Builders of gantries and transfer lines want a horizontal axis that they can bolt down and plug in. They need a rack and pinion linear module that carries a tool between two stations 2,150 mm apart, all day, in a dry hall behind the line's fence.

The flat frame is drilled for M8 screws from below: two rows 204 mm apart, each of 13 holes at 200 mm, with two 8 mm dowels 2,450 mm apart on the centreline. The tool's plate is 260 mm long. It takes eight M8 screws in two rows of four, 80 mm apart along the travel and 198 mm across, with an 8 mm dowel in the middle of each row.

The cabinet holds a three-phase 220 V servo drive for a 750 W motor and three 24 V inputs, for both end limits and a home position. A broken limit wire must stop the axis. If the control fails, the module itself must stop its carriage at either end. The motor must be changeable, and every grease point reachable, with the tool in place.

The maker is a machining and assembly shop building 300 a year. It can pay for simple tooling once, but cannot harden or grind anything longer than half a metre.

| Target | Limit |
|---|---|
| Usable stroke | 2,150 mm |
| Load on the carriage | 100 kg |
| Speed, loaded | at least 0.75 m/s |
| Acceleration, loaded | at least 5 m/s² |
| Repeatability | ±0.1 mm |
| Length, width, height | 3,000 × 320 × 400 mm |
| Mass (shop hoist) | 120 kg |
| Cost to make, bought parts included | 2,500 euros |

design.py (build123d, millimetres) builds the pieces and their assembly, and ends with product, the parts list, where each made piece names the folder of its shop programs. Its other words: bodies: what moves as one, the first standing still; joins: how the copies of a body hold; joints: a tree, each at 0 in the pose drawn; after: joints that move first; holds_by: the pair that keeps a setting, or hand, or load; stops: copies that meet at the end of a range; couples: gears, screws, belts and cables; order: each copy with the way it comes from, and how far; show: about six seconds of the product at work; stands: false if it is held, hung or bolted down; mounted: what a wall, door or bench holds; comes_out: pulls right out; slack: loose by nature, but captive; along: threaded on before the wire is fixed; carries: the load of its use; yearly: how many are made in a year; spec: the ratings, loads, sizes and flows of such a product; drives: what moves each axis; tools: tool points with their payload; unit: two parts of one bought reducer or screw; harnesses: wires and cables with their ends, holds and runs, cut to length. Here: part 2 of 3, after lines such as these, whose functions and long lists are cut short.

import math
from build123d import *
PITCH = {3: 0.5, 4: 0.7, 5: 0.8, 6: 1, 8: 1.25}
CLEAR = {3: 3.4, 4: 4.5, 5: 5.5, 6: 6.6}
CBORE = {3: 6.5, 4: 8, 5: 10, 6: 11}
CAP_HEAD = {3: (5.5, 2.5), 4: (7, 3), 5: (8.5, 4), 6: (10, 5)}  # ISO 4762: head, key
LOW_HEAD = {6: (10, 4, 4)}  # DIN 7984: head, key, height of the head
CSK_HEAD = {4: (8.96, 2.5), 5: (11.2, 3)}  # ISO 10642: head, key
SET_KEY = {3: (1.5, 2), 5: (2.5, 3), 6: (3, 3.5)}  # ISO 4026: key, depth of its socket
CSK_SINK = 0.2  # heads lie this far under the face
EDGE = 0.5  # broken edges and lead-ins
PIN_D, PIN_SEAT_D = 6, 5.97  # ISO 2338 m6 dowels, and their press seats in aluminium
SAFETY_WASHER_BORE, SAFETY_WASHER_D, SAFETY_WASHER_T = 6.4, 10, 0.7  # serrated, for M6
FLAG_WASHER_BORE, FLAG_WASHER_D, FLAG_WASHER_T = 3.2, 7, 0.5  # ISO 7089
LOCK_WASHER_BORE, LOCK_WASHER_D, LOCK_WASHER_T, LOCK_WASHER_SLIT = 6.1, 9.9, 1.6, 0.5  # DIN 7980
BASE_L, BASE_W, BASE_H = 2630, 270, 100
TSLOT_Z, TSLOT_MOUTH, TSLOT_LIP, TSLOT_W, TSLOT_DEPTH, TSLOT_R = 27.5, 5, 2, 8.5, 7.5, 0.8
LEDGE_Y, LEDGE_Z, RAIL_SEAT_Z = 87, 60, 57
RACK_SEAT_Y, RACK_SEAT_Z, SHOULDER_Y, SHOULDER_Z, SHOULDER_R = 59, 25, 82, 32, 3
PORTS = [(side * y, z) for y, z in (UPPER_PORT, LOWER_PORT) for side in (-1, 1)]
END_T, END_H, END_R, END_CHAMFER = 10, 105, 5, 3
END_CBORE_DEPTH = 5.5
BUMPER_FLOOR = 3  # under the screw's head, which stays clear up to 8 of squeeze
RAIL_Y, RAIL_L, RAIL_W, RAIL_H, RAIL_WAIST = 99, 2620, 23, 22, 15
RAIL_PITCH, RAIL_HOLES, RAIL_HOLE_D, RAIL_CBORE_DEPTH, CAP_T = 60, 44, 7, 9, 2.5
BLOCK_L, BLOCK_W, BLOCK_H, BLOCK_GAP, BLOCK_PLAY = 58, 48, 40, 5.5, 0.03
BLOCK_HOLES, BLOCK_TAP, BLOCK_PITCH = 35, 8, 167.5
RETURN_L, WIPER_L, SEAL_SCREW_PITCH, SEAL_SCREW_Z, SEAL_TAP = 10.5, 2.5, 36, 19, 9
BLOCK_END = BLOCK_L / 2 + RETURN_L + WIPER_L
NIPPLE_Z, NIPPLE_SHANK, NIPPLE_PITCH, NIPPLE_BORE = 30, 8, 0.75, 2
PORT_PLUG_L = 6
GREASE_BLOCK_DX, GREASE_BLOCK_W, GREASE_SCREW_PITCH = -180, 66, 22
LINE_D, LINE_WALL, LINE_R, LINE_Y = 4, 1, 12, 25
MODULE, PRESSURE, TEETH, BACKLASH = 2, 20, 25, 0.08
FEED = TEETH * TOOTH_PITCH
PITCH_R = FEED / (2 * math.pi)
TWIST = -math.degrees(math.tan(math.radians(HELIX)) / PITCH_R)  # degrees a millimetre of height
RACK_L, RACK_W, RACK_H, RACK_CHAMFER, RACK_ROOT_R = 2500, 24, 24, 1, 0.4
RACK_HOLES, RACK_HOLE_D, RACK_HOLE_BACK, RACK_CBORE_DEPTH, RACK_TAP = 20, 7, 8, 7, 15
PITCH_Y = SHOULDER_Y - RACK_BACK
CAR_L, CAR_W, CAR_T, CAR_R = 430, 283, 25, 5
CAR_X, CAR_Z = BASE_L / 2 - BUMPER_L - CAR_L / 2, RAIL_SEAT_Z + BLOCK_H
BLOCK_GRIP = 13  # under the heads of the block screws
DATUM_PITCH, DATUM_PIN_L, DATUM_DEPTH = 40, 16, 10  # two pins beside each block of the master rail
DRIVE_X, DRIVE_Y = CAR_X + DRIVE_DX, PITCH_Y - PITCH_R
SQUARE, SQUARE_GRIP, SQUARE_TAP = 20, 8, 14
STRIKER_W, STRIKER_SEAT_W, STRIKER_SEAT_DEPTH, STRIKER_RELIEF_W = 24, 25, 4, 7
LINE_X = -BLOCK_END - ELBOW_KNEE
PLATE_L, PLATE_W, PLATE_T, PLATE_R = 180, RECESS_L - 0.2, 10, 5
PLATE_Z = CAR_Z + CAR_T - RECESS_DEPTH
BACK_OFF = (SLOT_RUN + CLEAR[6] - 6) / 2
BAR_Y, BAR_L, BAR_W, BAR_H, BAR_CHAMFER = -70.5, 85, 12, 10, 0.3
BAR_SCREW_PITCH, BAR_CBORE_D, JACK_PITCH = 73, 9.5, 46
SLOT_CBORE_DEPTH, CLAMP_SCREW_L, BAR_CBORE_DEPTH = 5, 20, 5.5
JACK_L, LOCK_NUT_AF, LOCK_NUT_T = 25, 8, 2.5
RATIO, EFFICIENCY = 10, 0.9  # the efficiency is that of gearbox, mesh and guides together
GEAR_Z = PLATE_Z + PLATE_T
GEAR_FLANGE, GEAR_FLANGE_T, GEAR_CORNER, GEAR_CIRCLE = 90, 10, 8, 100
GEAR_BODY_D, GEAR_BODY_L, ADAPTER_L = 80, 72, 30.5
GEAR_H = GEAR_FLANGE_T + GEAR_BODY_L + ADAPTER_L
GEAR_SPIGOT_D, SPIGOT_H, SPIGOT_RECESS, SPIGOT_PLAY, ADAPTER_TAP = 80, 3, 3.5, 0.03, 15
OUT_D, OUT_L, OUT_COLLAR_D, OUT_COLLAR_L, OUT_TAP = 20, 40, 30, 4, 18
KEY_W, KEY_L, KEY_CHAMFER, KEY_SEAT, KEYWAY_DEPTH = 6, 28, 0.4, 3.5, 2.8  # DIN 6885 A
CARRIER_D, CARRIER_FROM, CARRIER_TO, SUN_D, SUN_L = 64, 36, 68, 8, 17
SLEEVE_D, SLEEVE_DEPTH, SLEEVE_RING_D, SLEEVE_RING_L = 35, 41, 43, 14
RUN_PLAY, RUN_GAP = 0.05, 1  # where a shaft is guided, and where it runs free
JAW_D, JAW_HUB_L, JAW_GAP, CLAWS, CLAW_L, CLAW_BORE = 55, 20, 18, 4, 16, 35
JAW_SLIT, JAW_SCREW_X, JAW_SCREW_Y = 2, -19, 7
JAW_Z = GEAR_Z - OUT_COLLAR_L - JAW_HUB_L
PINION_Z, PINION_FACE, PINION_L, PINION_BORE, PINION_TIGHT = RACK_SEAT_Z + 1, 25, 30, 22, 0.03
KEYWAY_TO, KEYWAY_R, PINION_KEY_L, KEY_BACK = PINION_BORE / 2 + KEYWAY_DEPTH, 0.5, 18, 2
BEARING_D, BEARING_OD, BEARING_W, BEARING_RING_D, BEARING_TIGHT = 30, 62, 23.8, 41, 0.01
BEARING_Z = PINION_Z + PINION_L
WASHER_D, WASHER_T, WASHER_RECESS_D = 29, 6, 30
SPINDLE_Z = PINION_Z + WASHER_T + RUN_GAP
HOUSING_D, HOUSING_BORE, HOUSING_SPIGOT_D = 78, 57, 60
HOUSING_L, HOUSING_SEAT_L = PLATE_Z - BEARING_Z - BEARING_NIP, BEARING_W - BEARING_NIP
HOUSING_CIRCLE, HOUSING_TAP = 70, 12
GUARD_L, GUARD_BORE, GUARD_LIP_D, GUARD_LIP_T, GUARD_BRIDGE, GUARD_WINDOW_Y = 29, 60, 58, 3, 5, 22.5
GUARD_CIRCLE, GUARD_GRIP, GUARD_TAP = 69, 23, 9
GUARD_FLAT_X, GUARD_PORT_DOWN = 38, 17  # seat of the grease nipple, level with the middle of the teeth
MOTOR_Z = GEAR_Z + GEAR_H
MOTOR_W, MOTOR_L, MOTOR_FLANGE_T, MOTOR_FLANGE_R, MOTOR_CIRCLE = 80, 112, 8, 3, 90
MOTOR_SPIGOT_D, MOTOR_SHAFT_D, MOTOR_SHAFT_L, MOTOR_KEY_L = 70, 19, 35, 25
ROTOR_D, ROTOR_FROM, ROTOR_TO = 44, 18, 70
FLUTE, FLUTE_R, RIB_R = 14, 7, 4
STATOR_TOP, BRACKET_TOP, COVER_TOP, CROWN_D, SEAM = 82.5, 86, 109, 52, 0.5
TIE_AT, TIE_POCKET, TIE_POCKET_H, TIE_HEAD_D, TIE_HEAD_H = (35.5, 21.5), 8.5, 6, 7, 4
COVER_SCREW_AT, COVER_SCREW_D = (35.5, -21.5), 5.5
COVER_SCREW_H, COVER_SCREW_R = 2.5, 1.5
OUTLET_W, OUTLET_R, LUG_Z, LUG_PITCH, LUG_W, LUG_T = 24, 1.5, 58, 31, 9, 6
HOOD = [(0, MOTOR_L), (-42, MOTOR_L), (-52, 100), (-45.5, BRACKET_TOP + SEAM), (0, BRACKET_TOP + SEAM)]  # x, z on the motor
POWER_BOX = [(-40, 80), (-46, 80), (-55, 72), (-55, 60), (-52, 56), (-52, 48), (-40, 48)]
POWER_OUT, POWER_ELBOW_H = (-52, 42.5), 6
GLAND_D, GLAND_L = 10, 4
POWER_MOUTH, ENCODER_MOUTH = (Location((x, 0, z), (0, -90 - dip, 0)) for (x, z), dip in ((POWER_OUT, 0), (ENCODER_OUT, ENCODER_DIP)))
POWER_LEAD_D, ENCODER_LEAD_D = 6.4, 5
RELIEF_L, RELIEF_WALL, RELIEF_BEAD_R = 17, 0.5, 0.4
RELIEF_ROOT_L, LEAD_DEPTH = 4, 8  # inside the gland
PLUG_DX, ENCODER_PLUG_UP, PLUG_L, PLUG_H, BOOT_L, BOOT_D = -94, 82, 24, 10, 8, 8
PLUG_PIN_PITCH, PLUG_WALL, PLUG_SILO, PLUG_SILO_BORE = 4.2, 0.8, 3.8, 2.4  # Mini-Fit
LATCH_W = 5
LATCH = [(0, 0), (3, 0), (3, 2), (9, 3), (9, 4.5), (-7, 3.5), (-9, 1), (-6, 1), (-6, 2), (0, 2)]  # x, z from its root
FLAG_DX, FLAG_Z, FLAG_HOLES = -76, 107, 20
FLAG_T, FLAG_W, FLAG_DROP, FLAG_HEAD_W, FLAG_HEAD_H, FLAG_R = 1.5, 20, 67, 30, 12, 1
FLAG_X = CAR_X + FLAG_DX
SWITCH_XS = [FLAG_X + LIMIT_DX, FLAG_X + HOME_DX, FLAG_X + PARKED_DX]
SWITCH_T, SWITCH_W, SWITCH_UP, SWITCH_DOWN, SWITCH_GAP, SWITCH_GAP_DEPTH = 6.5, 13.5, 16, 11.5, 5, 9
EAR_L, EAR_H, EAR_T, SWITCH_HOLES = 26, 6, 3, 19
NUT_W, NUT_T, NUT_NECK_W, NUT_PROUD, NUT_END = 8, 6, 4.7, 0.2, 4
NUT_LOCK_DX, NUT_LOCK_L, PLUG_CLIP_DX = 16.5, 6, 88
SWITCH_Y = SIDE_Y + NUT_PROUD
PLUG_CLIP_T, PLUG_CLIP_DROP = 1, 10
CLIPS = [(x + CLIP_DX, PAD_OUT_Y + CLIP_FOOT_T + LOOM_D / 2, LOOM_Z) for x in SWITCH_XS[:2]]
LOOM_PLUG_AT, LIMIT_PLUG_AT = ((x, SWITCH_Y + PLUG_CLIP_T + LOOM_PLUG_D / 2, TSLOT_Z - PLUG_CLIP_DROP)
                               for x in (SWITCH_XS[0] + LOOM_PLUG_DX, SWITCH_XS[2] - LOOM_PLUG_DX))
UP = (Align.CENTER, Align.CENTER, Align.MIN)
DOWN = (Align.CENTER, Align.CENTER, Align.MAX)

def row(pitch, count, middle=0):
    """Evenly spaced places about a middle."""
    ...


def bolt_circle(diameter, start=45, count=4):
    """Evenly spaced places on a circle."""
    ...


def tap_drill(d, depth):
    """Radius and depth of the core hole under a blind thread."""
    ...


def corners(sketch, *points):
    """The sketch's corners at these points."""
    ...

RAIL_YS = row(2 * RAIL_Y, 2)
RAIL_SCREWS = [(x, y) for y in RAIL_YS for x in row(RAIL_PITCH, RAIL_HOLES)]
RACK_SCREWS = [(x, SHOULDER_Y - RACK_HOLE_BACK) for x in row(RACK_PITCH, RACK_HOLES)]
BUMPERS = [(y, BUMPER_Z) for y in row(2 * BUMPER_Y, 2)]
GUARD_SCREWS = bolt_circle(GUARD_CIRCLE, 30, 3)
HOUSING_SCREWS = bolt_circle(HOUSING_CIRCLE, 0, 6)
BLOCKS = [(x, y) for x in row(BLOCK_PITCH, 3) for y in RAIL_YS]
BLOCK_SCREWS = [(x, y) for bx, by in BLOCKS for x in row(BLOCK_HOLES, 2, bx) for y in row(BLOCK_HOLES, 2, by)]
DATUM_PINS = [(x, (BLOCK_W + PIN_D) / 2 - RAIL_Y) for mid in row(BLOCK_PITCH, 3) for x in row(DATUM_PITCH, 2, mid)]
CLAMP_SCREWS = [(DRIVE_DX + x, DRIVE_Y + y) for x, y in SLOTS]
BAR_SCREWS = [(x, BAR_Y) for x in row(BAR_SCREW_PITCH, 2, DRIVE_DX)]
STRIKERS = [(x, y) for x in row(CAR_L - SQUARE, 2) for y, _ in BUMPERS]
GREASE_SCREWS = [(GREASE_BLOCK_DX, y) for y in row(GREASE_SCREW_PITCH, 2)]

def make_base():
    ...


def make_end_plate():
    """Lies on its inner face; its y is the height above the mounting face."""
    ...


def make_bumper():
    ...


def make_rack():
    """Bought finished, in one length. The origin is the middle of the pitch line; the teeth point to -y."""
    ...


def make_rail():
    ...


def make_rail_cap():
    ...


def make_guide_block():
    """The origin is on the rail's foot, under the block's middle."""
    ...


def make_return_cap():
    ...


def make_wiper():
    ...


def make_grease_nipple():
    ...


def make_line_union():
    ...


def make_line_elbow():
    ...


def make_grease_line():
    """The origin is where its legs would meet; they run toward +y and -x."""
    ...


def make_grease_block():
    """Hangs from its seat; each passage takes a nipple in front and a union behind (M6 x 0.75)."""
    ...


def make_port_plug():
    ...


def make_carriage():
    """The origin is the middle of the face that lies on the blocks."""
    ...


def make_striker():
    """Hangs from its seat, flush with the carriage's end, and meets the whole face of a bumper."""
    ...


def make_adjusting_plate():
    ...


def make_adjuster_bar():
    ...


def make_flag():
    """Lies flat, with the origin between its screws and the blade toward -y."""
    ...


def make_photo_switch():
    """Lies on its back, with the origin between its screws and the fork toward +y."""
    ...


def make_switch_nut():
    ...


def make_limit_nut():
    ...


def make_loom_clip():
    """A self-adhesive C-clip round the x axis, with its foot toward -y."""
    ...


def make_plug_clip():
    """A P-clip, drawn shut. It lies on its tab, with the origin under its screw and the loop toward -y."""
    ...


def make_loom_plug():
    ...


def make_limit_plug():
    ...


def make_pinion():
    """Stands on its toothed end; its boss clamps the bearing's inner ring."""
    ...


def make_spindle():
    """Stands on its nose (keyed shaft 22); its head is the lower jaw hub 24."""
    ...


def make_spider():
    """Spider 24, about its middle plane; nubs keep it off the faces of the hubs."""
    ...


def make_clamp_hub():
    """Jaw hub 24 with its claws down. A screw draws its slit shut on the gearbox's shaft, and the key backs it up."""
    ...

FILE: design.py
def make_end_washer():
    """Stands on the face that bears on the pinion."""
    with BuildPart() as washer:
        Cylinder(WASHER_D / 2, WASHER_T, align=UP)
        chamfer(washer.edges().filter_by(GeomType.CIRCLE), EDGE)
        with Locations((0, 0, WASHER_T)):
            CounterSinkHole(CLEAR[5] / 2, CSK_HEAD[5][0] / 2 + CSK_SINK, counter_sink_angle=90)
    return washer.part


def make_bearing_housing():
    """Hangs from the face that bears on the adjusting plate, and shuts the coupling in."""
    seat_top = HOUSING_SEAT_L - HOUSING_L
    spigot_r = (HOUSING_SPIGOT_D - SPIGOT_PLAY) / 2
    with BuildPart() as housing:
        with BuildSketch(Plane.XZ) as section:
            Polygon(
                (BEARING_OD / 2, -HOUSING_L), (HOUSING_D / 2, -HOUSING_L), (HOUSING_D / 2, 0), (spigot_r, 0),
                (spigot_r, SPIGOT_H), (HOUSING_BORE / 2, SPIGOT_H), (HOUSING_BORE / 2, seat_top),
                (BEARING_OD / 2, seat_top), align=None)
            chamfer(corners(section, (BEARING_OD / 2, -HOUSING_L), (HOUSING_D / 2, -HOUSING_L),
                            (HOUSING_D / 2, 0), (spigot_r, SPIGOT_H)), EDGE)
        revolve(axis=Axis.Z)
        with Locations(*HOUSING_SCREWS):
            Cylinder(4 / 2, HOUSING_TAP, align=DOWN, mode=Mode.SUBTRACT)
            Cylinder(*tap_drill(4, HOUSING_TAP), align=DOWN, mode=Mode.SUBTRACT)
        with Locations(*[(x, y, -HOUSING_L) for x, y in GUARD_SCREWS]):
            Cylinder(3 / 2, GUARD_TAP, align=UP, mode=Mode.SUBTRACT)
            Cylinder(*tap_drill(3, GUARD_TAP), align=UP, mode=Mode.SUBTRACT)
    return housing.part


def make_pinion_guard():
    """Hangs under the housing: its lip clamps the bearing's outer ring, its skirt keeps fingers out and grease in."""
    with BuildPart() as guard:
        Cylinder(HOUSING_D / 2, GUARD_L, align=DOWN)
        chamfer(guard.edges().filter_by(GeomType.CIRCLE), EDGE)
        with Locations(Location((0, 0, -GUARD_L), (180, 0, 0))):
            CounterBoreHole(GUARD_LIP_D / 2, GUARD_BORE / 2, GUARD_L - GUARD_LIP_T)
        with Locations(*[Location((x, y, -GUARD_L), (180, 0, 0)) for x, y in GUARD_SCREWS]):
            CounterBoreHole(CLEAR[3] / 2, CBORE[3] / 2, GUARD_L - GUARD_GRIP)
        # Window for the rack
        with Locations((0, GUARD_WINDOW_Y, -GUARD_BRIDGE)):
            Box(HOUSING_D, HOUSING_D, GUARD_L, align=(Align.CENTER, Align.MIN, Align.MAX), mode=Mode.SUBTRACT)
        # Flat and M6 x 0.75 for the nipple that greases the teeth
        with Locations((GUARD_FLAT_X, 0, -GUARD_BRIDGE)):
            Box(HOUSING_D, HOUSING_D, GUARD_L, align=(Align.MIN, Align.CENTER, Align.MAX), mode=Mode.SUBTRACT)
        with Locations(Location((0, 0, -GUARD_PORT_DOWN), (0, 90, 0))):
            Cylinder(6 / 2, GUARD_FLAT_X, align=UP, mode=Mode.SUBTRACT)
    return guard.part


def ring(bore, outside, width):
    with BuildPart() as plain:
        Cylinder(outside / 2, width, align=UP)
        Hole(bore / 2)
    return plain.part


def make_bearing_inner_ring():
    return ring(BEARING_D, BEARING_RING_D, BEARING_W)


def make_bearing_outer_ring():
    return ring(BEARING_RING_D + 2 * RUN_PLAY, BEARING_OD, BEARING_W)


def make_gearbox():
    """Stands on its output flange."""
    with BuildPart() as case:
        with BuildSketch() as flange:
            Rectangle(GEAR_FLANGE, GEAR_FLANGE)
            chamfer(flange.vertices(), GEAR_CORNER)
            with Locations(*bolt_circle(GEAR_CIRCLE)):
                Circle(CLEAR[6] / 2, mode=Mode.SUBTRACT)
        extrude(amount=GEAR_FLANGE_T)
        Cylinder((GEAR_SPIGOT_D - SPIGOT_PLAY) / 2, SPIGOT_H, align=DOWN)
        Cylinder(GEAR_BODY_D / 2, GEAR_H - ADAPTER_L, align=UP)
        with BuildSketch(Plane.XY.offset(GEAR_H)) as adapter:
            Rectangle(MOTOR_W, MOTOR_W)
            chamfer(adapter.vertices(), GEAR_CORNER)
        extrude(amount=-ADAPTER_L)
        # Servo 80 input, and the room for carrier and input sleeve
        with Locations((0, 0, GEAR_H)):
            Hole(MOTOR_SPIGOT_D / 2, SPIGOT_RECESS)
            Hole((SLEEVE_D + RUN_PLAY) / 2, GEAR_H - CARRIER_TO)
            with Locations(*bolt_circle(MOTOR_CIRCLE)):
                Hole(6 / 2, ADAPTER_TAP)
        with Locations((0, 0, (CARRIER_FROM + CARRIER_TO) / 2)):
            Cylinder(CARRIER_D / 2 + RUN_GAP, CARRIER_TO - CARRIER_FROM + 2 * RUN_PLAY, mode=Mode.SUBTRACT)
        with Locations((0, 0, GEAR_H - ADAPTER_L)):
            Cylinder(SLEEVE_RING_D / 2 + EDGE, SLEEVE_RING_L + 2 * RUN_PLAY, mode=Mode.SUBTRACT)
        Hole((OUT_COLLAR_D + RUN_PLAY) / 2)
    return case.part


def key_shape(length):
    """A round-ended key along z; its underside is at x = 0."""
    with BuildPart() as key:
        with BuildSketch(Plane.YZ):
            SlotOverall(length, KEY_W, rotation=90)
        extrude(amount=KEY_W)
        chamfer(key.edges().group_by(Axis.X)[-1], KEY_CHAMFER)
    return key.part


def make_output_key():
    return key_shape(KEY_L)


def make_motor_key():
    return key_shape(MOTOR_KEY_L)


def make_pinion_key():
    return key_shape(PINION_KEY_L)


PINION_KEY_AT = (PINION_BORE / 2 - KEY_SEAT, 0, KEY_BACK + PINION_KEY_L / 2)
OUT_KEY_AT = (OUT_D / 2 - KEY_SEAT, 0, -(OUT_L + OUT_COLLAR_L) / 2)
MOTOR_KEY_AT = (MOTOR_SHAFT_D / 2 - KEY_SEAT, 0, MOTOR_KEY_L / 2 + KEY_BACK - MOTOR_SHAFT_L)


def make_gearbox_output():
    """Planet carrier and keyed shaft 20; the origin is in the flange's face."""
    seat = make_output_key()
    with BuildPart() as output:
        Cylinder((OUT_D - 0.01) / 2, OUT_L, align=DOWN)
        chamfer(output.edges().sort_by(Axis.Z)[0], EDGE)
        with Locations((0, 0, -OUT_COLLAR_L)):
            Cylinder(OUT_COLLAR_D / 2, OUT_COLLAR_L + CARRIER_FROM, align=UP)
        with Locations((0, 0, CARRIER_TO)):
            Cylinder(CARRIER_D / 2, CARRIER_TO - CARRIER_FROM, align=DOWN)
            Hole(SUN_D / 2 + EDGE, SUN_L)
        with Locations((0, 0, -OUT_L)):
            Cylinder(6 / 2, OUT_TAP, align=UP, mode=Mode.SUBTRACT)
        with Locations(OUT_KEY_AT):
            add(seat, mode=Mode.SUBTRACT)
    return output.part


def make_gearbox_input():
    """Sun and keyed sleeve 19; the origin is in the motor's face."""
    foot = CARRIER_TO + RUN_GAP - GEAR_H
    with BuildPart() as sleeve:
        with Locations((0, 0, foot)):
            Cylinder(SLEEVE_D / 2, -foot - SPIGOT_RECESS - RUN_GAP, align=UP)
            Cylinder(SUN_D / 2, SUN_L, align=DOWN)
        with Locations((0, 0, -ADAPTER_L)):
            Cylinder(SLEEVE_RING_D / 2, SLEEVE_RING_L)
        Hole(MOTOR_SHAFT_D / 2, SLEEVE_DEPTH)
        Box(MOTOR_SHAFT_D / 2 + KEYWAY_DEPTH, KEY_W, SLEEVE_DEPTH,
            align=(Align.MIN, Align.CENTER, Align.MAX), mode=Mode.SUBTRACT)
    return sleeve.part


def motor_section(inset=0):
    """The motor's square, fluted at each corner for its screws."""
    side, root = MOTOR_W / 2 - inset, MOTOR_W / 2 - FLUTE - inset
    with BuildSketch() as section:
        Rectangle(2 * side, 2 * root)
        Rectangle(2 * root, 2 * side)
        fillet(section.vertices().sort_by_distance((0, 0, 0))[4:], RIB_R)
        fillet(corners(section, *[(x, y) for x in (-root, root) for y in (-root, root)]), FLUTE_R)
    return section.sketch


def make_motor():
    """Stands on its flange, with the lead outlets toward -x."""
    body, seam, face = motor_section(), motor_section(SEAM), -MOTOR_W / 2
    with BuildPart() as pan_head:
        Cylinder(COVER_SCREW_D / 2, COVER_SCREW_H, align=UP)
        fillet(pan_head.edges().sort_by(Axis.Z)[-1], COVER_SCREW_R)
    with BuildPart() as motor:
        with BuildSketch():
            RectangleRounded(MOTOR_W, MOTOR_W, MOTOR_FLANGE_R)
            with Locations(*bolt_circle(MOTOR_CIRCLE)):
                Circle(CLEAR[6] / 2, mode=Mode.SUBTRACT)
        extrude(amount=MOTOR_FLANGE_T)
        Cylinder((MOTOR_SPIGOT_D - SPIGOT_PLAY) / 2, SPIGOT_H, align=DOWN)
        # Stator, rear bracket and encoder cover, with a seam under each
        extrude(seam, COVER_TOP)
        for z0, z1 in ((MOTOR_FLANGE_T, STATOR_TOP), (STATOR_TOP, BRACKET_TOP), (BRACKET_TOP, COVER_TOP)):
            extrude(Pos(Z=z0 + SEAM) * body, z1 - z0 - SEAM)
        with Locations((0, 0, COVER_TOP)):
            Cone(MOTOR_W / 2 - SEAM, CROWN_D / 2, MOTOR_L - COVER_TOP, align=UP)
        # Heads of the tie screws in their pockets, and of the cover's screws
        with PolarLocations(0, 4):
            for floor, height in ((0, TIE_HEAD_H + SEAM), (BRACKET_TOP, TIE_POCKET_H)):
                with Locations((TIE_AT[0] + SEAM, TIE_AT[1] + SEAM / 2, floor)):
                    Box(TIE_POCKET, TIE_POCKET + SEAM, height, align=UP, mode=Mode.SUBTRACT)
            with Locations((*TIE_AT, SEAM), (*TIE_AT, BRACKET_TOP)):
                Cylinder(TIE_HEAD_D / 2, TIE_HEAD_H, align=UP)
            with Locations((*COVER_SCREW_AT, COVER_TOP)):
                add(pan_head.part)
        # Encoder outlet: a hood that sends the lead down at a slant
        with BuildSketch(Plane.XZ) as hood:
            Polygon(*HOOD, align=None)
            fillet(corners(hood, *HOOD[1:-1]), OUTLET_R)
        extrude(amount=OUTLET_W / 2, both=True)
        with Locations(ENCODER_MOUTH):
            Cylinder(GLAND_D / 2, GLAND_L, align=DOWN)
        # Power outlet: a box with two screwed lugs and an elbow under it
        with BuildSketch(Plane.XZ) as box:
            Polygon(*POWER_BOX, align=None)
            fillet(corners(box, *POWER_BOX[1:-1]), OUTLET_R)
        extrude(amount=OUTLET_W / 2, both=True)
        with BuildSketch(Plane.YZ.offset(face)):
            with Locations((0, LUG_Z)):
                SlotCenterToCenter(LUG_PITCH, LUG_W)
        extrude(amount=-LUG_T)
        with Locations(*[Location((face - LUG_T, y, LUG_Z), (0, -90, 0)) for y in row(LUG_PITCH, 2)]):
            add(pan_head.part)
        with BuildSketch(Plane.YZ.offset(face)):
            with Locations((0, POWER_OUT[1] + POWER_ELBOW_H / 2)):
                SlotCenterToCenter(POWER_ELBOW_H, GLAND_D, rotation=90)
        extrude(amount=POWER_OUT[0] - face)
        # Seats of the leads' sleeves
        for mouth, lead_d in ((POWER_MOUTH, POWER_LEAD_D), (ENCODER_MOUTH, ENCODER_LEAD_D)):
            with Locations(mouth):
                Cylinder(lead_d / 2 + RELIEF_WALL, LEAD_DEPTH, align=DOWN, mode=Mode.SUBTRACT)
        # Room for the rotor
        with Locations((0, 0, -SPIGOT_H)):
            Cylinder((MOTOR_SHAFT_D + RUN_PLAY) / 2, SPIGOT_H + BRACKET_TOP, align=UP, mode=Mode.SUBTRACT)
        with Locations((0, 0, (ROTOR_FROM + ROTOR_TO) / 2)):
            Cylinder(ROTOR_D / 2 + EDGE, ROTOR_TO - ROTOR_FROM + 2 * RUN_PLAY, mode=Mode.SUBTRACT)
    return motor.part


def make_motor_shaft():
    seat = make_motor_key()
    with BuildPart() as shaft:
        with Locations((0, 0, -MOTOR_SHAFT_L)):
            Cylinder((MOTOR_SHAFT_D - 0.01) / 2, MOTOR_SHAFT_L + STATOR_TOP, align=UP)
        chamfer(shaft.edges().sort_by(Axis.Z)[0], EDGE)
        with Locations((0, 0, ROTOR_FROM)):
            Cylinder(ROTOR_D / 2, ROTOR_TO - ROTOR_FROM, align=UP)
        with Locations(MOTOR_KEY_AT):
            add(seat, mode=Mode.SUBTRACT)
    return shaft.part


def lead_sleeve(lead_d):
    """Grips a lead where it leaves the motor; along z, with the origin in the gland's mouth."""
    with BuildPart() as sleeve:
        with BuildSketch(Plane.XZ):
            with Locations((lead_d / 2, -RELIEF_ROOT_L)):
                Rectangle(RELIEF_WALL, RELIEF_ROOT_L + RELIEF_L, align=Align.MIN)
            with Locations((lead_d / 2 + RELIEF_WALL, RELIEF_L - 2 * RELIEF_BEAD_R)):
                Circle(RELIEF_BEAD_R)
        revolve(axis=Axis.Z)
    return sleeve.part


def make_power_sleeve():
    return lead_sleeve(POWER_LEAD_D)


def make_encoder_sleeve():
    return lead_sleeve(ENCODER_LEAD_D)


def plug(columns):
    """A two-row latching plug along -x; the lead enters its boot at the origin."""
    width, half = columns * PLUG_PIN_PITCH + 2 * PLUG_WALL, PLUG_L / 2
    with BuildPart() as housing:
        with BuildSketch(Plane.YZ):
            Circle(BOOT_D / 2)
        extrude(amount=-BOOT_L)
        with BuildSketch(Plane.YZ.offset(-BOOT_L)):
            RectangleRounded(width, PLUG_H, EDGE)
        extrude(amount=-half)
        with BuildSketch(Plane.YZ.offset(-BOOT_L - half)):
            with GridLocations(PLUG_PIN_PITCH, PLUG_PIN_PITCH, columns, 2):
                RectangleRounded(PLUG_SILO, PLUG_SILO, EDGE)
                Circle(PLUG_SILO_BORE / 2, mode=Mode.SUBTRACT)
        extrude(amount=-half)
        # Rocking latch
        with BuildSketch(Plane.XZ):
            with Locations((-BOOT_L - half, PLUG_H / 2)):
                Polygon(*LATCH, align=None)
        extrude(amount=LATCH_W / 2, both=True)
    return housing.part


def make_power_plug():
    return plug(2)


def make_encoder_plug():
    return plug(4)


# ---------------------------------------------------------------- screws, nuts, washers and dowels

def make_cap_screw(d, length, low=False):
    """ISO 4762, or DIN 7984 with a low head."""
    head, key, height = LOW_HEAD[d] if low else (*CAP_HEAD[d], d)
    with BuildPart() as screw:
        Cylinder(head / 2, height, align=UP)
        Cylinder(d / 2, length, align=DOWN)
        rims = screw.edges().filter_by(GeomType.CIRCLE).sort_by(Axis.Z)
        chamfer([rims[0], rims[-1]], d / 10)
        with BuildSketch(Plane.XY.offset(height)):
            RegularPolygon(key / 2, 6, major_radius=False)
        extrude(amount=-0.55 * height, mode=Mode.SUBTRACT)
    return screw.part


def make_countersunk_screw(d, length):
    """ISO 10642."""
    head, key = CSK_HEAD[d]
    with BuildPart() as screw:
        Cylinder(d / 2, length, align=DOWN)
        chamfer(screw.edges().sort_by(Axis.Z)[0], d / 10)
        Cone(d / 2, head / 2, (head - d) / 2, align=DOWN)
        with BuildSketch():
            RegularPolygon(key / 2, 6, major_radius=False)
        extrude(amount=-0.45 * d, mode=Mode.SUBTRACT)
    return screw.part


def make_dowel(length):
    """ISO 2338."""
    with BuildPart() as dowel:
        Cylinder(PIN_D / 2, length, align=UP)
        chamfer(dowel.edges().filter_by(GeomType.CIRCLE), PIN_D / 10)
    return dowel.part


def make_set_screw(d, length):
    """ISO 4026."""
    key, depth = SET_KEY[d]
    with BuildPart() as screw:
        Cylinder(d / 2, length, align=DOWN)
        chamfer(screw.edges().sort_by(Axis.Z)[0], d / 10)
        with BuildSketch():
            RegularPolygon(key / 2, 6, major_radius=False)
        extrude(amount=-depth, mode=Mode.SUBTRACT)
    return screw.part


def make_lock_washer():
    """DIN 7980 for M6, pressed flat."""
    with BuildPart() as washer:
        with BuildSketch():
            Circle(LOCK_WASHER_D / 2)
            Circle(LOCK_WASHER_BORE / 2, mode=Mode.SUBTRACT)
            Rectangle(LOCK_WASHER_D, LOCK_WASHER_SLIT, align=(Align.MIN, Align.CENTER), mode=Mode.SUBTRACT)
        extrude(amount=LOCK_WASHER_T)
    return washer.part


def make_safety_washer():
    """Pressed flat."""
    return ring(SAFETY_WASHER_BORE, SAFETY_WASHER_D, SAFETY_WASHER_T)


def make_flag_washer():
    return ring(FLAG_WASHER_BORE, FLAG_WASHER_D, FLAG_WASHER_T)


def make_lock_nut():
    """ISO 4035 M5."""
    with BuildPart() as nut:
        Cylinder(LOCK_NUT_AF / math.sqrt(3), LOCK_NUT_T, align=UP)
        chamfer(nut.edges().filter_by(GeomType.CIRCLE), EDGE)
        with BuildSketch():
            RegularPolygon(LOCK_NUT_AF / 2, 6, major_radius=False)
        extrude(amount=LOCK_NUT_T, mode=Mode.INTERSECT)
        Hole(5 / 2)
    return nut.part


# ---------------------------------------------------------------- places

def facing(origin, way):
    """A place on an upright face: z points out of it, y up."""
    return Plane(origin, x_dir=Vector(0, 0, 1).cross(Vector(way)), z_dir=way).location


def on_drive(z, x=0, y=0):
    """A point by the drive's axis."""
    return (DRIVE_X + x, DRIVE_Y + y, z)


RACK_Z = RACK_SEAT_Z + RACK_H / 2
LINE_Z = RAIL_SEAT_Z + NIPPLE_Z
JACKS = [(x, DRIVE_Y - PLATE_L / 2 - JACK_L, PLATE_Z + BAR_H / 2) for x in row(JACK_PITCH, 2, DRIVE_X)]
POWER_PLUG_AT = on_drive(MOTOR_Z + POWER_OUT[1], PLUG_DX)
ENCODER_PLUG_AT = on_drive(MOTOR_Z + ENCODER_PLUG_UP, PLUG_DX)
# The pinion has rolled here from the gap at the rack's end
PINION_TURN = (90 - TWIST * (RACK_Z - PINION_Z) + 360 * (DRIVE_X - RACK_L / 2) / FEED) % (360 / TEETH)

if __name__ == "__main__":
    end_plate, bumper, striker = make_end_plate(), make_bumper(), make_striker()
    rail, rail_cap, block = make_rail(), make_rail_cap(), make_guide_block()
    return_cap, wiper, nipple = make_return_cap(), make_wiper(), make_grease_nipple()
    line, elbow, union = make_grease_line(), make_line_elbow(), make_line_union()
    switch, limit_nut, loom_clip, plug_clip = make_photo_switch(), make_limit_nut(), make_loom_clip(), make_plug_clip()
    jack_screw, lock_nut, housing_screw = make_set_screw(5, JACK_L), make_lock_nut(), make_countersunk_screw(4, 16)
    nut_screw, datum_pin = make_set_screw(3, NUT_LOCK_L), make_dowel(DATUM_PIN_L)
    port_plug, lock_washer = make_port_plug(), make_lock_washer()
    m3x8, m3x20, m3x30 = (make_cap_screw(3, length) for length in (8, 20, 30))
    m4x12, m5x16, m5x25 = make_cap_screw(4, 12), make_cap_screw(5, 16), make_cap_screw(5, 25)
    m6x20, m6x25, m6x30 = (make_cap_screw(6, length) for length in (20, 25, 30))
    clamp_screw, safety_washer, flag_washer = make_cap_screw(6, CLAMP_SCREW_L, low=True), make_safety_washer(), make_flag_washer()

    ends = [facing((way * BASE_L / 2, 0, 0), (way, 0, 0)) for way in (-1, 1)]
    bumpers = [facing((way * BASE_L / 2, y, z), (-way, 0, 0)) for way in (-1, 1) for y, z in BUMPERS]
    strikers = [Pos(CAR_X + x, y, CAR_Z + STRIKER_SEAT_DEPTH) for x, y in STRIKERS]
    blocks = [Pos(CAR_X + x, y, RAIL_SEAT_Z) for x, y in BLOCKS]
    front, rear = (Location((way * BLOCK_END, 0, NIPPLE_Z), (0, way * 90, 0)) for way in (-1, 1))
    seal_screws = [facing((way * BLOCK_END, y, SEAL_SCREW_Z), (way, 0, 0)) for way in (-1, 1) for y in row(SEAL_SCREW_PITCH, 2)]
    inlets, outlets = ([facing((CAR_X + GREASE_BLOCK_DX + way * SQUARE / 2, y, LINE_Z), (way, 0, 0)) for y in row(2 * LINE_Y, 2)]
                       for way in (-1, 1))
    guard = Location(on_drive(BEARING_Z))
    switches = [facing((x, SWITCH_Y, TSLOT_Z), (0, 1, 0)) for x in SWITCH_XS]
    nuts = [switches[0] * Rot(0, 0, 180), *switches[1:]]
    plug_clips = [switches[0] * Pos(X=-PLUG_CLIP_DX), switches[2] * Pos(X=PLUG_CLIP_DX)]
    flag = facing((FLAG_X, CAR_W / 2, FLAG_Z), (0, 1, 0))
    spare_ports = [*[place * rear for place in blocks[:4]], *[place * front for place in blocks[4:]]]
    meshed = Rot(0, 0, PINION_TURN)
    spindle, clamp_hub = (Location(on_drive(z)) * meshed for z in (SPINDLE_Z, JAW_Z))
    shaft_end = Location(on_drive(PINION_Z + WASHER_T), (180, 0, 0))
    gearbox_holes = [Location(on_drive(GEAR_Z + GEAR_FLANGE_T, *at)) for at in bolt_circle(GEAR_CIRCLE)]
    motor_holes = [Location(on_drive(MOTOR_Z + MOTOR_FLANGE_T, *at)) for at in bolt_circle(MOTOR_CIRCLE)]
    clamps = [Pos(CAR_X + x, y, GEAR_Z - SLOT_CBORE_DEPTH) for x, y in CLAMP_SCREWS]
    on_washer = Pos(Z=LOCK_WASHER_T)

    assembly = Compound(children=[
        Location() * make_base(),  # Base-1
        *[end * end_plate for end in ends],  # End plate
        *[end * Pos(y, z, END_T - END_CBORE_DEPTH) * m5x25 for end in ends for y, z in PORTS],  # End plate screw
        *[place * bumper for place in bumpers],  # Bumper
        *[place * Pos(Z=BUMPER_FLOOR) * m4x12 for place in bumpers],  # Bumper screw
        *[Pos(0, y, RAIL_SEAT_Z) * rail for y in RAIL_YS],  # Rail
        *[Pos(x, y, RAIL_SEAT_Z + RAIL_H - RAIL_CBORE_DEPTH) * m6x25 for x, y in RAIL_SCREWS],  # Rail screw
        *[Pos(x, y, RAIL_SEAT_Z + RAIL_H) * rail_cap for x, y in RAIL_SCREWS],  # Rail cap
        Pos(0, PITCH_Y, RACK_Z) * make_rack(),  # Rack-1
        *[Pos(x, y, RACK_SEAT_Z + RACK_H - RACK_CBORE_DEPTH) * m6x30 for x, y in RACK_SCREWS],  # Rack screw
        *[place * switch for place in switches],
        nuts[1] * make_switch_nut(),  # Switch nut-1

        *[place * limit_nut for place in nuts[::2]],  # Limit nut
        *[place * Pos(NUT_LOCK_DX, 0, NUT_LOCK_L - TSLOT_DEPTH - NUT_PROUD) * nut_screw for place in nuts],  # Set screw
        *[place * Pos(x, 0, EAR_T) * m3x8 for place in switches for x in row(SWITCH_HOLES, 2)],  # Switch screw
        *[Location(at) * loom_clip for at in CLIPS],  # Loom clip
        *[place * plug_clip for place in plug_clips],  # Plug clip
        *[place * Pos(Z=2 * PLUG_CLIP_T) * m3x8 for place in plug_clips],  # Clip screw
        Location(LOOM_PLUG_AT) * make_loom_plug(),  # Loom plug-1
        Location(LIMIT_PLUG_AT, (0, 0, 180)) * make_limit_plug(),  # Limit plug-1
        *[place * block for place in blocks],  # Guide block
        *[place * Pos(x, 0, 0) * return_cap for place in blocks for x in row(BLOCK_L + RETURN_L, 2)],  # Return cap
        *[place * Pos(x, 0, 0) * wiper for place in blocks for x in row(BLOCK_L + 2 * RETURN_L + WIPER_L, 2)],  # Wiper
        *[place * at * m3x20 for place in blocks for at in seal_screws],  # Seal screw
        *[place * front * nipple for place in blocks[:2]],  # Grease nipple
        *[place * rear * nipple for place in blocks[4:]],  # Grease nipple
        *[place * front * Rot(0, 0, turn) * elbow for place, turn in zip(blocks[2:4], (0, 180))],  # Line elbow
        *[Location((CAR_X + LINE_X, y, LINE_Z), (turn, 0, 0)) * line for y, turn in ((-LINE_Y, 180), (LINE_Y, 0))],  # Grease line
        Pos(CAR_X + GREASE_BLOCK_DX, 0, CAR_Z) * make_grease_block(),  # Grease block-1
        *[place * union for place in outlets],  # Line union
        *[place * nipple for place in inlets],  # Line nipple
        *[Location((CAR_X + x, y, CAR_Z - SQUARE_GRIP), (180, 0, 0)) * m6x20 for x, y in GREASE_SCREWS],  # Grease block screw
        *[place * Pos(Z=-WIPER_L) * port_plug for place in spare_ports],  # Port plug
        Pos(CAR_X, 0, CAR_Z) * make_carriage(),  # Carriage-1
        *[place * striker for place in strikers],  # Striker
        *[place * Location((0, 0, -SQUARE_GRIP), (180, 0, 0)) * m6x20 for place in strikers],  # Striker screw
        *[Pos(CAR_X + x, y, CAR_Z + DATUM_DEPTH - DATUM_PIN_L) * datum_pin for x, y in DATUM_PINS],  # Datum pin
        *[Pos(CAR_X + x, y, CAR_Z + BLOCK_GRIP) * m6x20 for x, y in BLOCK_SCREWS],  # Block screw
        flag * make_flag(),  # Flag-1
        *[flag * Pos(x, 0, FLAG_T) * flag_washer for x in row(FLAG_HOLES, 2)],  # Flag washer
        *[flag * Pos(x, 0, FLAG_T + FLAG_WASHER_T) * m3x8 for x in row(FLAG_HOLES, 2)],  # Flag screw
        Pos(DRIVE_X, BAR_Y, PLATE_Z) * make_adjuster_bar(),  # Adjuster bar-1
        *[Pos(CAR_X + x, y, PLATE_Z + BAR_H - BAR_CBORE_DEPTH) * m5x16 for x, y in BAR_SCREWS],  # Bar screw
        *[facing(at, (0, -1, 0)) * jack_screw for at in JACKS],  # Jack screw
        *[facing((x, BAR_Y - BAR_W / 2, z), (0, -1, 0)) * lock_nut for x, _, z in JACKS],  # Lock nut
        Location(on_drive(PLATE_Z)) * make_adjusting_plate(),  # Adjusting plate-1
        *[place * safety_washer for place in clamps],  # Safety washer
        *[place * Pos(Z=SAFETY_WASHER_T) * clamp_screw for place in clamps],  # Clamp screw
        Location(on_drive(PLATE_Z)) * make_bearing_housing(),  # Bearing housing-1
        *[Location(on_drive(GEAR_Z - SPIGOT_RECESS - CSK_SINK, *at)) * housing_screw for at in HOUSING_SCREWS],  # Housing screw
        guard * make_pinion_guard(),  # Pinion guard-1
        *[guard * Pos(x, y, -GUARD_GRIP) * Rot(180, 0, 0) * m3x30 for x, y in GUARD_SCREWS],  # Guard screw
        guard * facing((GUARD_FLAT_X, 0, -GUARD_PORT_DOWN), (1, 0, 0)) * nipple,  # Pinion nipple-1
        Location(on_drive(PINION_Z)) * meshed * make_pinion(),  # Pinion-1
        spindle * make_spindle(),  # Spindle-1
        spindle * Location(PINION_KEY_AT) * make_pinion_key(),  # Pinion key-1
        Location(on_drive(BEARING_Z)) * make_bearing_inner_ring(),  # Bearing inner ring-1
        Location(on_drive(BEARING_Z)) * make_bearing_outer_ring(),  # Bearing outer ring-1
        shaft_end * make_end_washer(),  # End washer-1
        shaft_end * Pos(Z=WASHER_T - CSK_SINK) * make_countersunk_screw(5, 16),  # Pinion screw-1
        clamp_hub * Pos(Z=-JAW_GAP / 2) * make_spider(),  # Spider-1
        clamp_hub * make_clamp_hub(),  # Clamp hub-1
        clamp_hub * Location((JAW_SCREW_X, JAW_SCREW_Y, JAW_HUB_L / 2), (-90, 0, 0)) * m6x20,  # Hub screw-1
        Location(on_drive(GEAR_Z)) * make_gearbox(),  # Gearbox-1
        Location(on_drive(GEAR_Z)) * meshed * make_gearbox_output(),  # Gearbox output-1
        Location(on_drive(GEAR_Z)) * meshed * Location(OUT_KEY_AT) * make_output_key(),  # Output key-1
        Location(on_drive(MOTOR_Z)) * make_gearbox_input(),  # Gearbox input-1
        *[place * lock_washer for place in gearbox_holes],  # Lock washer
        *[place * on_washer * m6x20 for place in gearbox_holes],  # Gearbox screw
        Location(on_drive(MOTOR_Z)) * make_motor(),  # Motor-1
        Location(on_drive(MOTOR_Z)) * make_motor_shaft(),  # Motor shaft-1
        Location(on_drive(MOTOR_Z)) * Location(MOTOR_KEY_AT) * make_motor_key(),  # Motor key-1
        *[place * lock_washer for place in motor_holes],  # Lock washer
        *[place * on_washer * m6x20 for place in motor_holes],  # Motor screw
        Location(on_drive(MOTOR_Z)) * POWER_MOUTH * make_power_sleeve(),  # Power sleeve-1
        Location(on_drive(MOTOR_Z)) * ENCODER_MOUTH * make_encoder_sleeve(),  # Encoder sleeve-1
        Location(POWER_PLUG_AT) * make_power_plug(),  # Power plug-1
        Location(ENCODER_PLUG_AT) * make_encoder_plug(),  # Encoder plug-1
    ])


# ---------------------------------------------------------------- product

def copies(piece, last, first=1):
    return [f"{piece}-{i}" for i in range(first, last + 1)]


def thread(d, start, way, depth, pitch=None, male=False):
    """A thread, in the piece's coordinates."""
    return {"male": male, "d": d, "pitch": pitch or PITCH[d], "from": list(start), "to": list(Vector(start) + Vector(way) * depth)}


def put(names, way, travel):
    return {"put": names, "from": way, "travel": travel}


def block_steps(n):
    """A guide block comes with its caps, wipers and plug, gets its nipple or elbow, and is run onto its rail from the motor end."""
    unit = [f"Guide block-{n}", *copies("Return cap", 2 * n, 2 * n - 1), *copies("Wiper", 2 * n, 2 * n - 1),
            *copies("Seal screw", 4 * n, 4 * n - 3), f"Port plug-{n}"]
    inlet, way = BLOCK_INLETS[n - 1]
    return [{"group": f"block {n}", "steps": [{"put": unit}, put([inlet], [way, 0, 0], 20)]},
            put([f"@block {n}"], [1, 0, 0], CAR_L - BLOCKS[n - 1][0])]


def end_steps(n, way):
    """The bumpers go on the end plate first, then the plate on the base."""
    inward, outward = [-way, 0, 0], [way, 0, 0]
    return [
        {"group": f"end {n}", "steps": [
            {"put": [f"End plate-{n}"]},
            put(copies("Bumper", 2 * n, 2 * n - 1), inward, 20),
            put(copies("Bumper screw", 2 * n, 2 * n - 1), inward, 30)]},
        put([f"@end {n}"], outward, 40),
        put(copies("End plate screw", 4 * n, 4 * n - 3), outward, 30)]


def motor_lead(name, mouth, plug_at, housing, free_length, cable):
    """A flying lead: from the motor, through its sleeve, to its plug."""
    gland, plug_copy = Plane(Location(on_drive(MOTOR_Z)) * mouth), f"{name} plug-1"
    way, grip = gland.z_dir, (RELIEF_L - RELIEF_ROOT_L) / 2
    return {"name": f"{name} lead", "after": "Motor-1",
            "ends": {"motor": {"on": "Motor-1", "by": "lead", "at": list(gland.origin - way * LEAD_DEPTH), "out": list(way)},
                     "plug": {"on": plug_copy, "drawn": plug_copy, "by": housing, "at": list(plug_at), "out": [1, 0, 0]}},
            "holds": {"sleeve": {"by": f"{name} sleeve-1", "at": list(gland.origin + way * grip), "along": list(way)}},
            "runs": [["motor", LEAD_DEPTH + grip, "sleeve", free_length, "plug"]],
            "cables": [{**cable, "from": "motor", "to": "plug"}]}


def switch_harness(name, switches, plug_copy, housing, plug_at, way, runs):
    """Braided wires from these switches to one plug, which they leave along x."""
    cores = [(net, f"{switch}.{pin}", colour, amps) for switch in switches for _, signal, closed in [SIGNALS[switch]]
             for pin, net, colour, amps in ((1, "+24V", "brown", 0.035), (2, "+24V", "pink", 0.001),
                                            (4, "COM", "blue", 0.045), (3, switch.upper(), signal, 0.01)) if closed or pin != 2]
    sockets = {switch: {"on": f"Photo switch-{n}", "by": "JST ZH 4", "out": BELOW, "row": FAR, "keyed": "by the length of its branch",
                        "at": [SWITCH_XS[n - 1], SWITCH_Y + SWITCH_W / 2, TSLOT_Z - SWITCH_DOWN]}
               for switch, (n, _, _) in SIGNALS.items() if switch in switches}
    return {"name": name, "after": plug_copy,
            "ends": {**sockets, "plug": {"on": plug_copy, "drawn": plug_copy, "by": housing, "at": list(plug_at), "out": [way, 0, 0]}},
            "runs": [{"via": via, "cover": "braid"} for via in runs],
            "wires": [[net, f"plug.{n}", pin, f"AWG28 {colour}", amps] for n, (net, pin, colour, amps) in enumerate(cores, 1)]}


ABOVE, BELOW, NEAR, FAR = [0, 0, 1], [0, 0, -1], [0, -1, 0], [0, 1, 0]
KEY_WAY, HUB_SCREW_WAY = (list(Vector(1, 0, 0).rotate(Axis.Z, PINION_TURN + turn)) for turn in (0, 90))
GREEN, CYAN, ZINC, BLUE_ZINC = "#5cf888 anodised", "#58f8ff anodised", "zinc steel", "#d4d6f0 zinc"
SERVO = "AC servo motor 80 frame, 220 V 750 W 3000 rpm, absolute encoder, with leads and plugs"
GEARBOX = "planetary gearbox 10:1, square 90 output, servo 80 input"
BLOCK = "linear guide block size 25, square, with end seals and flush grease nipple"
BEARING = "double-row angular contact ball bearing 3206-2RS, 30 x 62 x 23.8"
BLOCK_INLETS = [("Grease nipple-1", -1), ("Grease nipple-2", -1), ("Line elbow-1", -1), ("Line elbow-2", -1),
                ("Grease nipple-3", 1), ("Grease nipple-4", 1)]
NIPPLE_THREAD = [thread(6, (0, 0, 0), BELOW, NIPPLE_SHANK, NIPPLE_PITCH, male=True)]
NIPPLE = {"bought": "flush grease nipple DIN 3405 A M6 x 0.75", "material": "steel", "finish": ZINC, "grams": 3, "threads": NIPPLE_THREAD}
# For each switch: its number, the colour of its signal wire, and whether it is normally closed.
# With 24 V on pin 2 a switch conducts until it is shaded, so that a broken wire stops the axis as the flag does.
SIGNALS = {"limit": (1, "black", True), "home": (2, "white", False), "far_limit": (3, "black", True)}
THRUST_PER_NM = RATIO * EFFICIENCY * 1000 / PITCH_R
JACK_REACH = DRIVE_Y - PLATE_L / 2 - (BAR_Y - BAR_W / 2)  # from the bar's outer face to the adjusting plate
JACK_TURN, JACK_OUT = (360 * way / PITCH[5] for way in (BACK_OFF, JACK_REACH))
PAYLOAD_KG = 100
# The far limit slides from the home switch's nut to the open end of the slot
FAR_NUT_X = SWITCH_XS[2] + SWITCH_HOLES / 2 + NUT_END
FAR_LIMIT_RANGE = [FAR_NUT_X - (SWITCH_XS[1] - NUT_LOCK_DX - NUT_END), FAR_NUT_X + BASE_L / 2 + END_T]

product = {
    "name": "Rack and pinion linear module",
    "yearly": 300,
    "pieces": {
        "Base": {"folder": "base", "material": "aluminium 6063-T6", "finish": GREEN},
        "End plate": {"folder": "end_plate", "material": "aluminium 6061-T6", "finish": GREEN},
        "Bumper": {"folder": "bumper", "material": "rubber PU", "finish": "#faf2f4 rubber"},
        "Switch nut": {"folder": "switch_nut", "material": "mild steel S235", "finish": ZINC},
        "Limit nut": {"folder": "limit_nut", "material": "mild steel S235", "finish": ZINC},
        "Carriage": {"folder": "carriage", "material": "aluminium 6061-T6", "finish": CYAN},
        "Striker": {"folder": "striker", "material": "aluminium 6061-T6", "finish": CYAN},
        "Grease block": {"folder": "grease_block", "material": "aluminium 6061-T6", "finish": CYAN},
        "Grease line": {"folder": "grease_line", "material": "copper", "finish": "copper"},
        "Flag": {"folder": "flag", "material": "stainless spring steel 301", "finish": "#f878a4 paint"},
        "Adjusting plate": {"folder": "adjusting_plate", "material": "steel C45", "finish": BLUE_ZINC},
        "Adjuster bar": {"folder": "adjuster_bar", "material": "steel C45", "finish": BLUE_ZINC,
                         "threads": [thread(5, (x, -BAR_W / 2, BAR_H / 2), FAR, BAR_W) for x in row(JACK_PITCH, 2)]},
        "Bearing housing": {"folder": "bearing_housing", "material": "aluminium 6061-T6", "finish": "aluminium"},
        "Pinion guard": {"folder": "pinion_guard", "material": "aluminium 6061-T6", "finish": "aluminium"},
        "Pinion": {"folder": "pinion", "material": "nitriding steel 31CrMoV9", "finish": "steel"},
        "Spindle": {"folder": "spindle", "material": "steel C45", "finish": "steel"},
        "End washer": {"folder": "end_washer", "material": "steel C45", "finish": "blackened steel"},
        "Rack": {"bought": "helical rack module 2, 24 x 24 x 2500, right hand, induction hardened, straightened and ground",
                 "material": "steel C45", "finish": "steel", "grams": 10000},
        "Rail": {"bought": "linear guide rail size 25 x 2620", "material": "steel", "finish": "steel", "grams": 8400},
        "Rail cap": {"bought": "hole cap for rail size 25", "material": "acetal (POM)", "finish": "#a4a8ae plastic", "grams": 0.3},
        "Guide block": {"bought": BLOCK, "material": "steel", "finish": "steel", "grams": 470,
                        "threads": [thread(6, (x, y, BLOCK_H), BELOW, BLOCK_TAP)
                                    for x in row(BLOCK_HOLES, 2) for y in row(BLOCK_HOLES, 2)]
                        + [thread(3, (way * BLOCK_L / 2, y, SEAL_SCREW_Z), (-way, 0, 0), SEAL_TAP)
                           for way in (-1, 1) for y in row(SEAL_SCREW_PITCH, 2)]},
        "Return cap": {"bought": BLOCK, "material": "acetal (POM)", "finish": "#4ab666 plastic", "grams": 14,
                       "threads": [thread(6, (-RETURN_L / 2, 0, NIPPLE_Z), (1, 0, 0), RETURN_L, NIPPLE_PITCH)]},
        "Wiper": {"bought": BLOCK, "material": "rubber NBR", "finish": "#4ab666 rubber", "grams": 4},
        "Seal screw": {"bought": BLOCK, "material": "steel", "finish": "blackened steel", "grams": 1.4,
                       "threads": [thread(3, (0, 0, 0), BELOW, 20, male=True)]},
        "Grease nipple": {**NIPPLE, "bought": BLOCK},
        "Port plug": {"bought": BLOCK, "material": "steel", "finish": ZINC, "grams": 1,
                      "threads": [thread(6, (0, 0, 0), BELOW, PORT_PLUG_L, NIPPLE_PITCH, male=True)]},
        "Pinion nipple": NIPPLE,
        "Line nipple": NIPPLE,
        "Line elbow": {"bought": "elbow compression fitting, tube 4, M6 x 0.75", "material": "brass", "finish": "brass", "grams": 11,
                       "threads": NIPPLE_THREAD},
        "Line union": {"bought": "straight compression fitting, tube 4, M6 x 0.75", "material": "brass", "finish": "brass", "grams": 6,
                       "threads": NIPPLE_THREAD},
        "Gearbox": {"bought": GEARBOX, "material": "aluminium", "finish": "#eeeedc paint", "grams": 1750,
                    "threads": [thread(6, (x, y, GEAR_H), BELOW, ADAPTER_TAP) for x, y in bolt_circle(MOTOR_CIRCLE)]},
        "Gearbox output": {"bought": GEARBOX, "material": "steel", "finish": "steel", "grams": 1000,
                           "threads": [thread(6, (0, 0, -OUT_L), ABOVE, OUT_TAP)]},
        "Gearbox input": {"bought": GEARBOX, "material": "steel", "finish": "steel", "grams": 250},
        "Motor": {"bought": SERVO, "material": "aluminium", "finish": "#96968e paint", "grams": 1950},
        "Motor shaft": {"bought": SERVO, "material": "steel", "finish": "steel", "grams": 750},
        "Power sleeve": {"bought": SERVO, "material": "PVC", "finish": "#e8e8e4 plastic", "grams": 0.3},
        "Encoder sleeve": {"bought": SERVO, "material": "PVC", "finish": "#e8e8e4 plastic", "grams": 0.3},
        "Power plug": {"bought": SERVO, "material": "PA6", "finish": "black plastic", "grams": 5},
        "Encoder plug": {"bought": SERVO, "material": "PA6", "finish": "black plastic", "grams": 6},
        "Photo switch": {"bought": "slotted photo sensor, 5 mm gap, T shape, 24 V 35 mA, 4-pin socket",
                         "material": "PBT-GF30", "finish": "black plastic", "grams": 3},
        "Loom clip": {"bought": "self-adhesive cable clip 2 to 3", "material": "PA6", "finish": "black plastic", "grams": 0.2},
        "Plug clip": {"bought": "P-clip 11, for M3", "material": "PA6", "finish": "black plastic", "grams": 0.6},
        "Loom plug": {"bought": "M8 cable plug, 8 pins, 30 V 1.5 A", "material": "TPU", "finish": "black plastic", "grams": 6},
        "Limit plug": {"bought": "M8 cable plug, 4 pins, 30 V 3 A", "material": "TPU", "finish": "black plastic", "grams": 6},
        "Bearing inner ring": {"bought": BEARING, "material": "steel", "finish": "steel", "grams": 100},
        "Bearing outer ring": {"bought": BEARING, "material": "steel", "finish": "steel", "grams": 190},
        "Spider": {"bought": "spider 24 for a backlash-free jaw coupling, 64 Shore D, 75 N m", "material": "rubber PU",
                   "finish": "#3c9c50 rubber", "grams": 18},
        "Clamp hub": {"bought": "clamping jaw hub 24, short, bore 20 with keyway", "material": "aluminium", "finish": "aluminium", "grams": 120,
                      "threads": [thread(6, (JAW_SCREW_X, -JAW_SLIT / 2, JAW_HUB_L / 2), NEAR, 15)]},
        "Pinion key": {"bought": "parallel key DIN 6885 A 6 x 6 x 18", "material": "steel C45", "finish": "steel", "grams": 5},
        "Output key": {"bought": "parallel key DIN 6885 A 6 x 6 x 28", "material": "steel C45", "finish": "steel", "grams": 8},
        "Motor key": {"bought": "parallel key DIN 6885 A 6 x 6 x 25", "material": "steel C45", "finish": "steel", "grams": 7},
        "Lock washer": {"bought": "spring lock washer DIN 7980 6", "material": "spring steel", "finish": "blackened steel", "grams": 0.6},
        "Datum pin": {"bought": "ISO2338 6x16"},
        "End plate screw": {"bought": "ISO4762 M5x25"},
        "Bumper screw": {"bought": "ISO4762 M4x12"},
        "Rail screw": {"bought": "ISO4762 M6x25"},
        "Rack screw": {"bought": "ISO4762 M6x30"},
        "Switch screw": {"bought": "ISO4762 M3x8"},
        "Clip screw": {"bought": "ISO4762 M3x8"},
        "Set screw": {"bought": "ISO4026 M3x6"},
        "Striker screw": {"bought": "ISO4762 M6x20"},
        "Grease block screw": {"bought": "ISO4762 M6x20"},
        "Hub screw": {"bought": "ISO4762 M6x20"},
        "Guard screw": {"bought": "ISO4762 M3x30"},
        "Block screw": {"bought": "ISO4762 M6x20"},
        "Flag washer": {"bought": "ISO7089 M3"},
        "Flag screw": {"bought": "ISO4762 M3x8"},
        "Bar screw": {"bought": "ISO4762 M5x16"},
        "Jack screw": {"bought": "ISO4026 M5x25"},
        "Lock nut": {"bought": "ISO4035 M5"},
        "Clamp screw": {"bought": "low head socket screw DIN 7984 M6x20, class 010.9", "material": "steel", "finish": "blackened steel",
                        "grams": 5, "threads": [thread(6, (0, 0, 0), BELOW, CLAMP_SCREW_L, male=True)]},
        "Safety washer": {"bought": "serrated safety washer 6.4 x 10 x 0.7", "material": "spring steel", "finish": "blackened steel", "grams": 0.3},
        "Housing screw": {"bought": "ISO10642 M4x16"},
        "Pinion screw": {"bought": "ISO10642 M5x16"},
        "Gearbox screw": {"bought": "ISO4762 M6x20"},
        "Motor screw": {"bought": "ISO4762 M6x20"},
    },
    "bodies": {
        "frame": ["Base-1"],
        "carriage": ["Carriage-1", *copies("Guide block", 6), *copies("Return cap", 12), *copies("Wiper", 12),
                     *copies("Seal screw", 24), *[name for name, _ in BLOCK_INLETS], *copies("Block screw", len(BLOCK_SCREWS)),
                     "Flag-1", *copies("Flag screw", 2), "Adjuster bar-1", *copies("Bar screw", 2), *copies("Clamp screw", 4),
                     *copies("Safety washer", 4), *copies("Flag washer", 2), *copies("Datum pin", len(DATUM_PINS)), *copies("Port plug", 6),
                     *copies("Striker", 4), *copies("Striker screw", 4), "Grease block-1", *copies("Grease block screw", 2),
                     *copies("Grease line", 2), *copies("Line union", 2), *copies("Line nipple", 2)],
        "far limit": ["Limit nut-2", "Set screw-3", "Photo switch-3", *copies("Switch screw", 6, 5), "Plug clip-2", "Clip screw-2",
                      "Limit plug-1"],
        "drive": ["Adjusting plate-1", "Bearing housing-1", *copies("Housing screw", len(HOUSING_SCREWS)), "Bearing outer ring-1",
                  "Pinion guard-1", *copies("Guard screw", 3), "Pinion nipple-1", "Gearbox-1",
                  *copies("Gearbox screw", 4), "Motor-1", *copies("Motor screw", 4), *copies("Lock washer", 8),
                  "Power sleeve-1", "Encoder sleeve-1"],
        "power plug": ["Power plug-1"],
        "encoder plug": ["Encoder plug-1"],
        "pinion": ["Pinion-1", "Gearbox output-1", "Output key-1", "Clamp hub-1", "Hub screw-1", "Spider-1", "Spindle-1",
                   "Bearing inner ring-1", "Pinion key-1", "End washer-1", "Pinion screw-1"],
        "rotor": ["Motor shaft-1", "Motor key-1", "Gearbox input-1"],
        # A lock nut is slackened on its screw first, and only then turns with it
        **{f"jack {n}": [f"Jack screw-{n}", f"Lock nut-{n}"] for n in (1, 2)},
    },
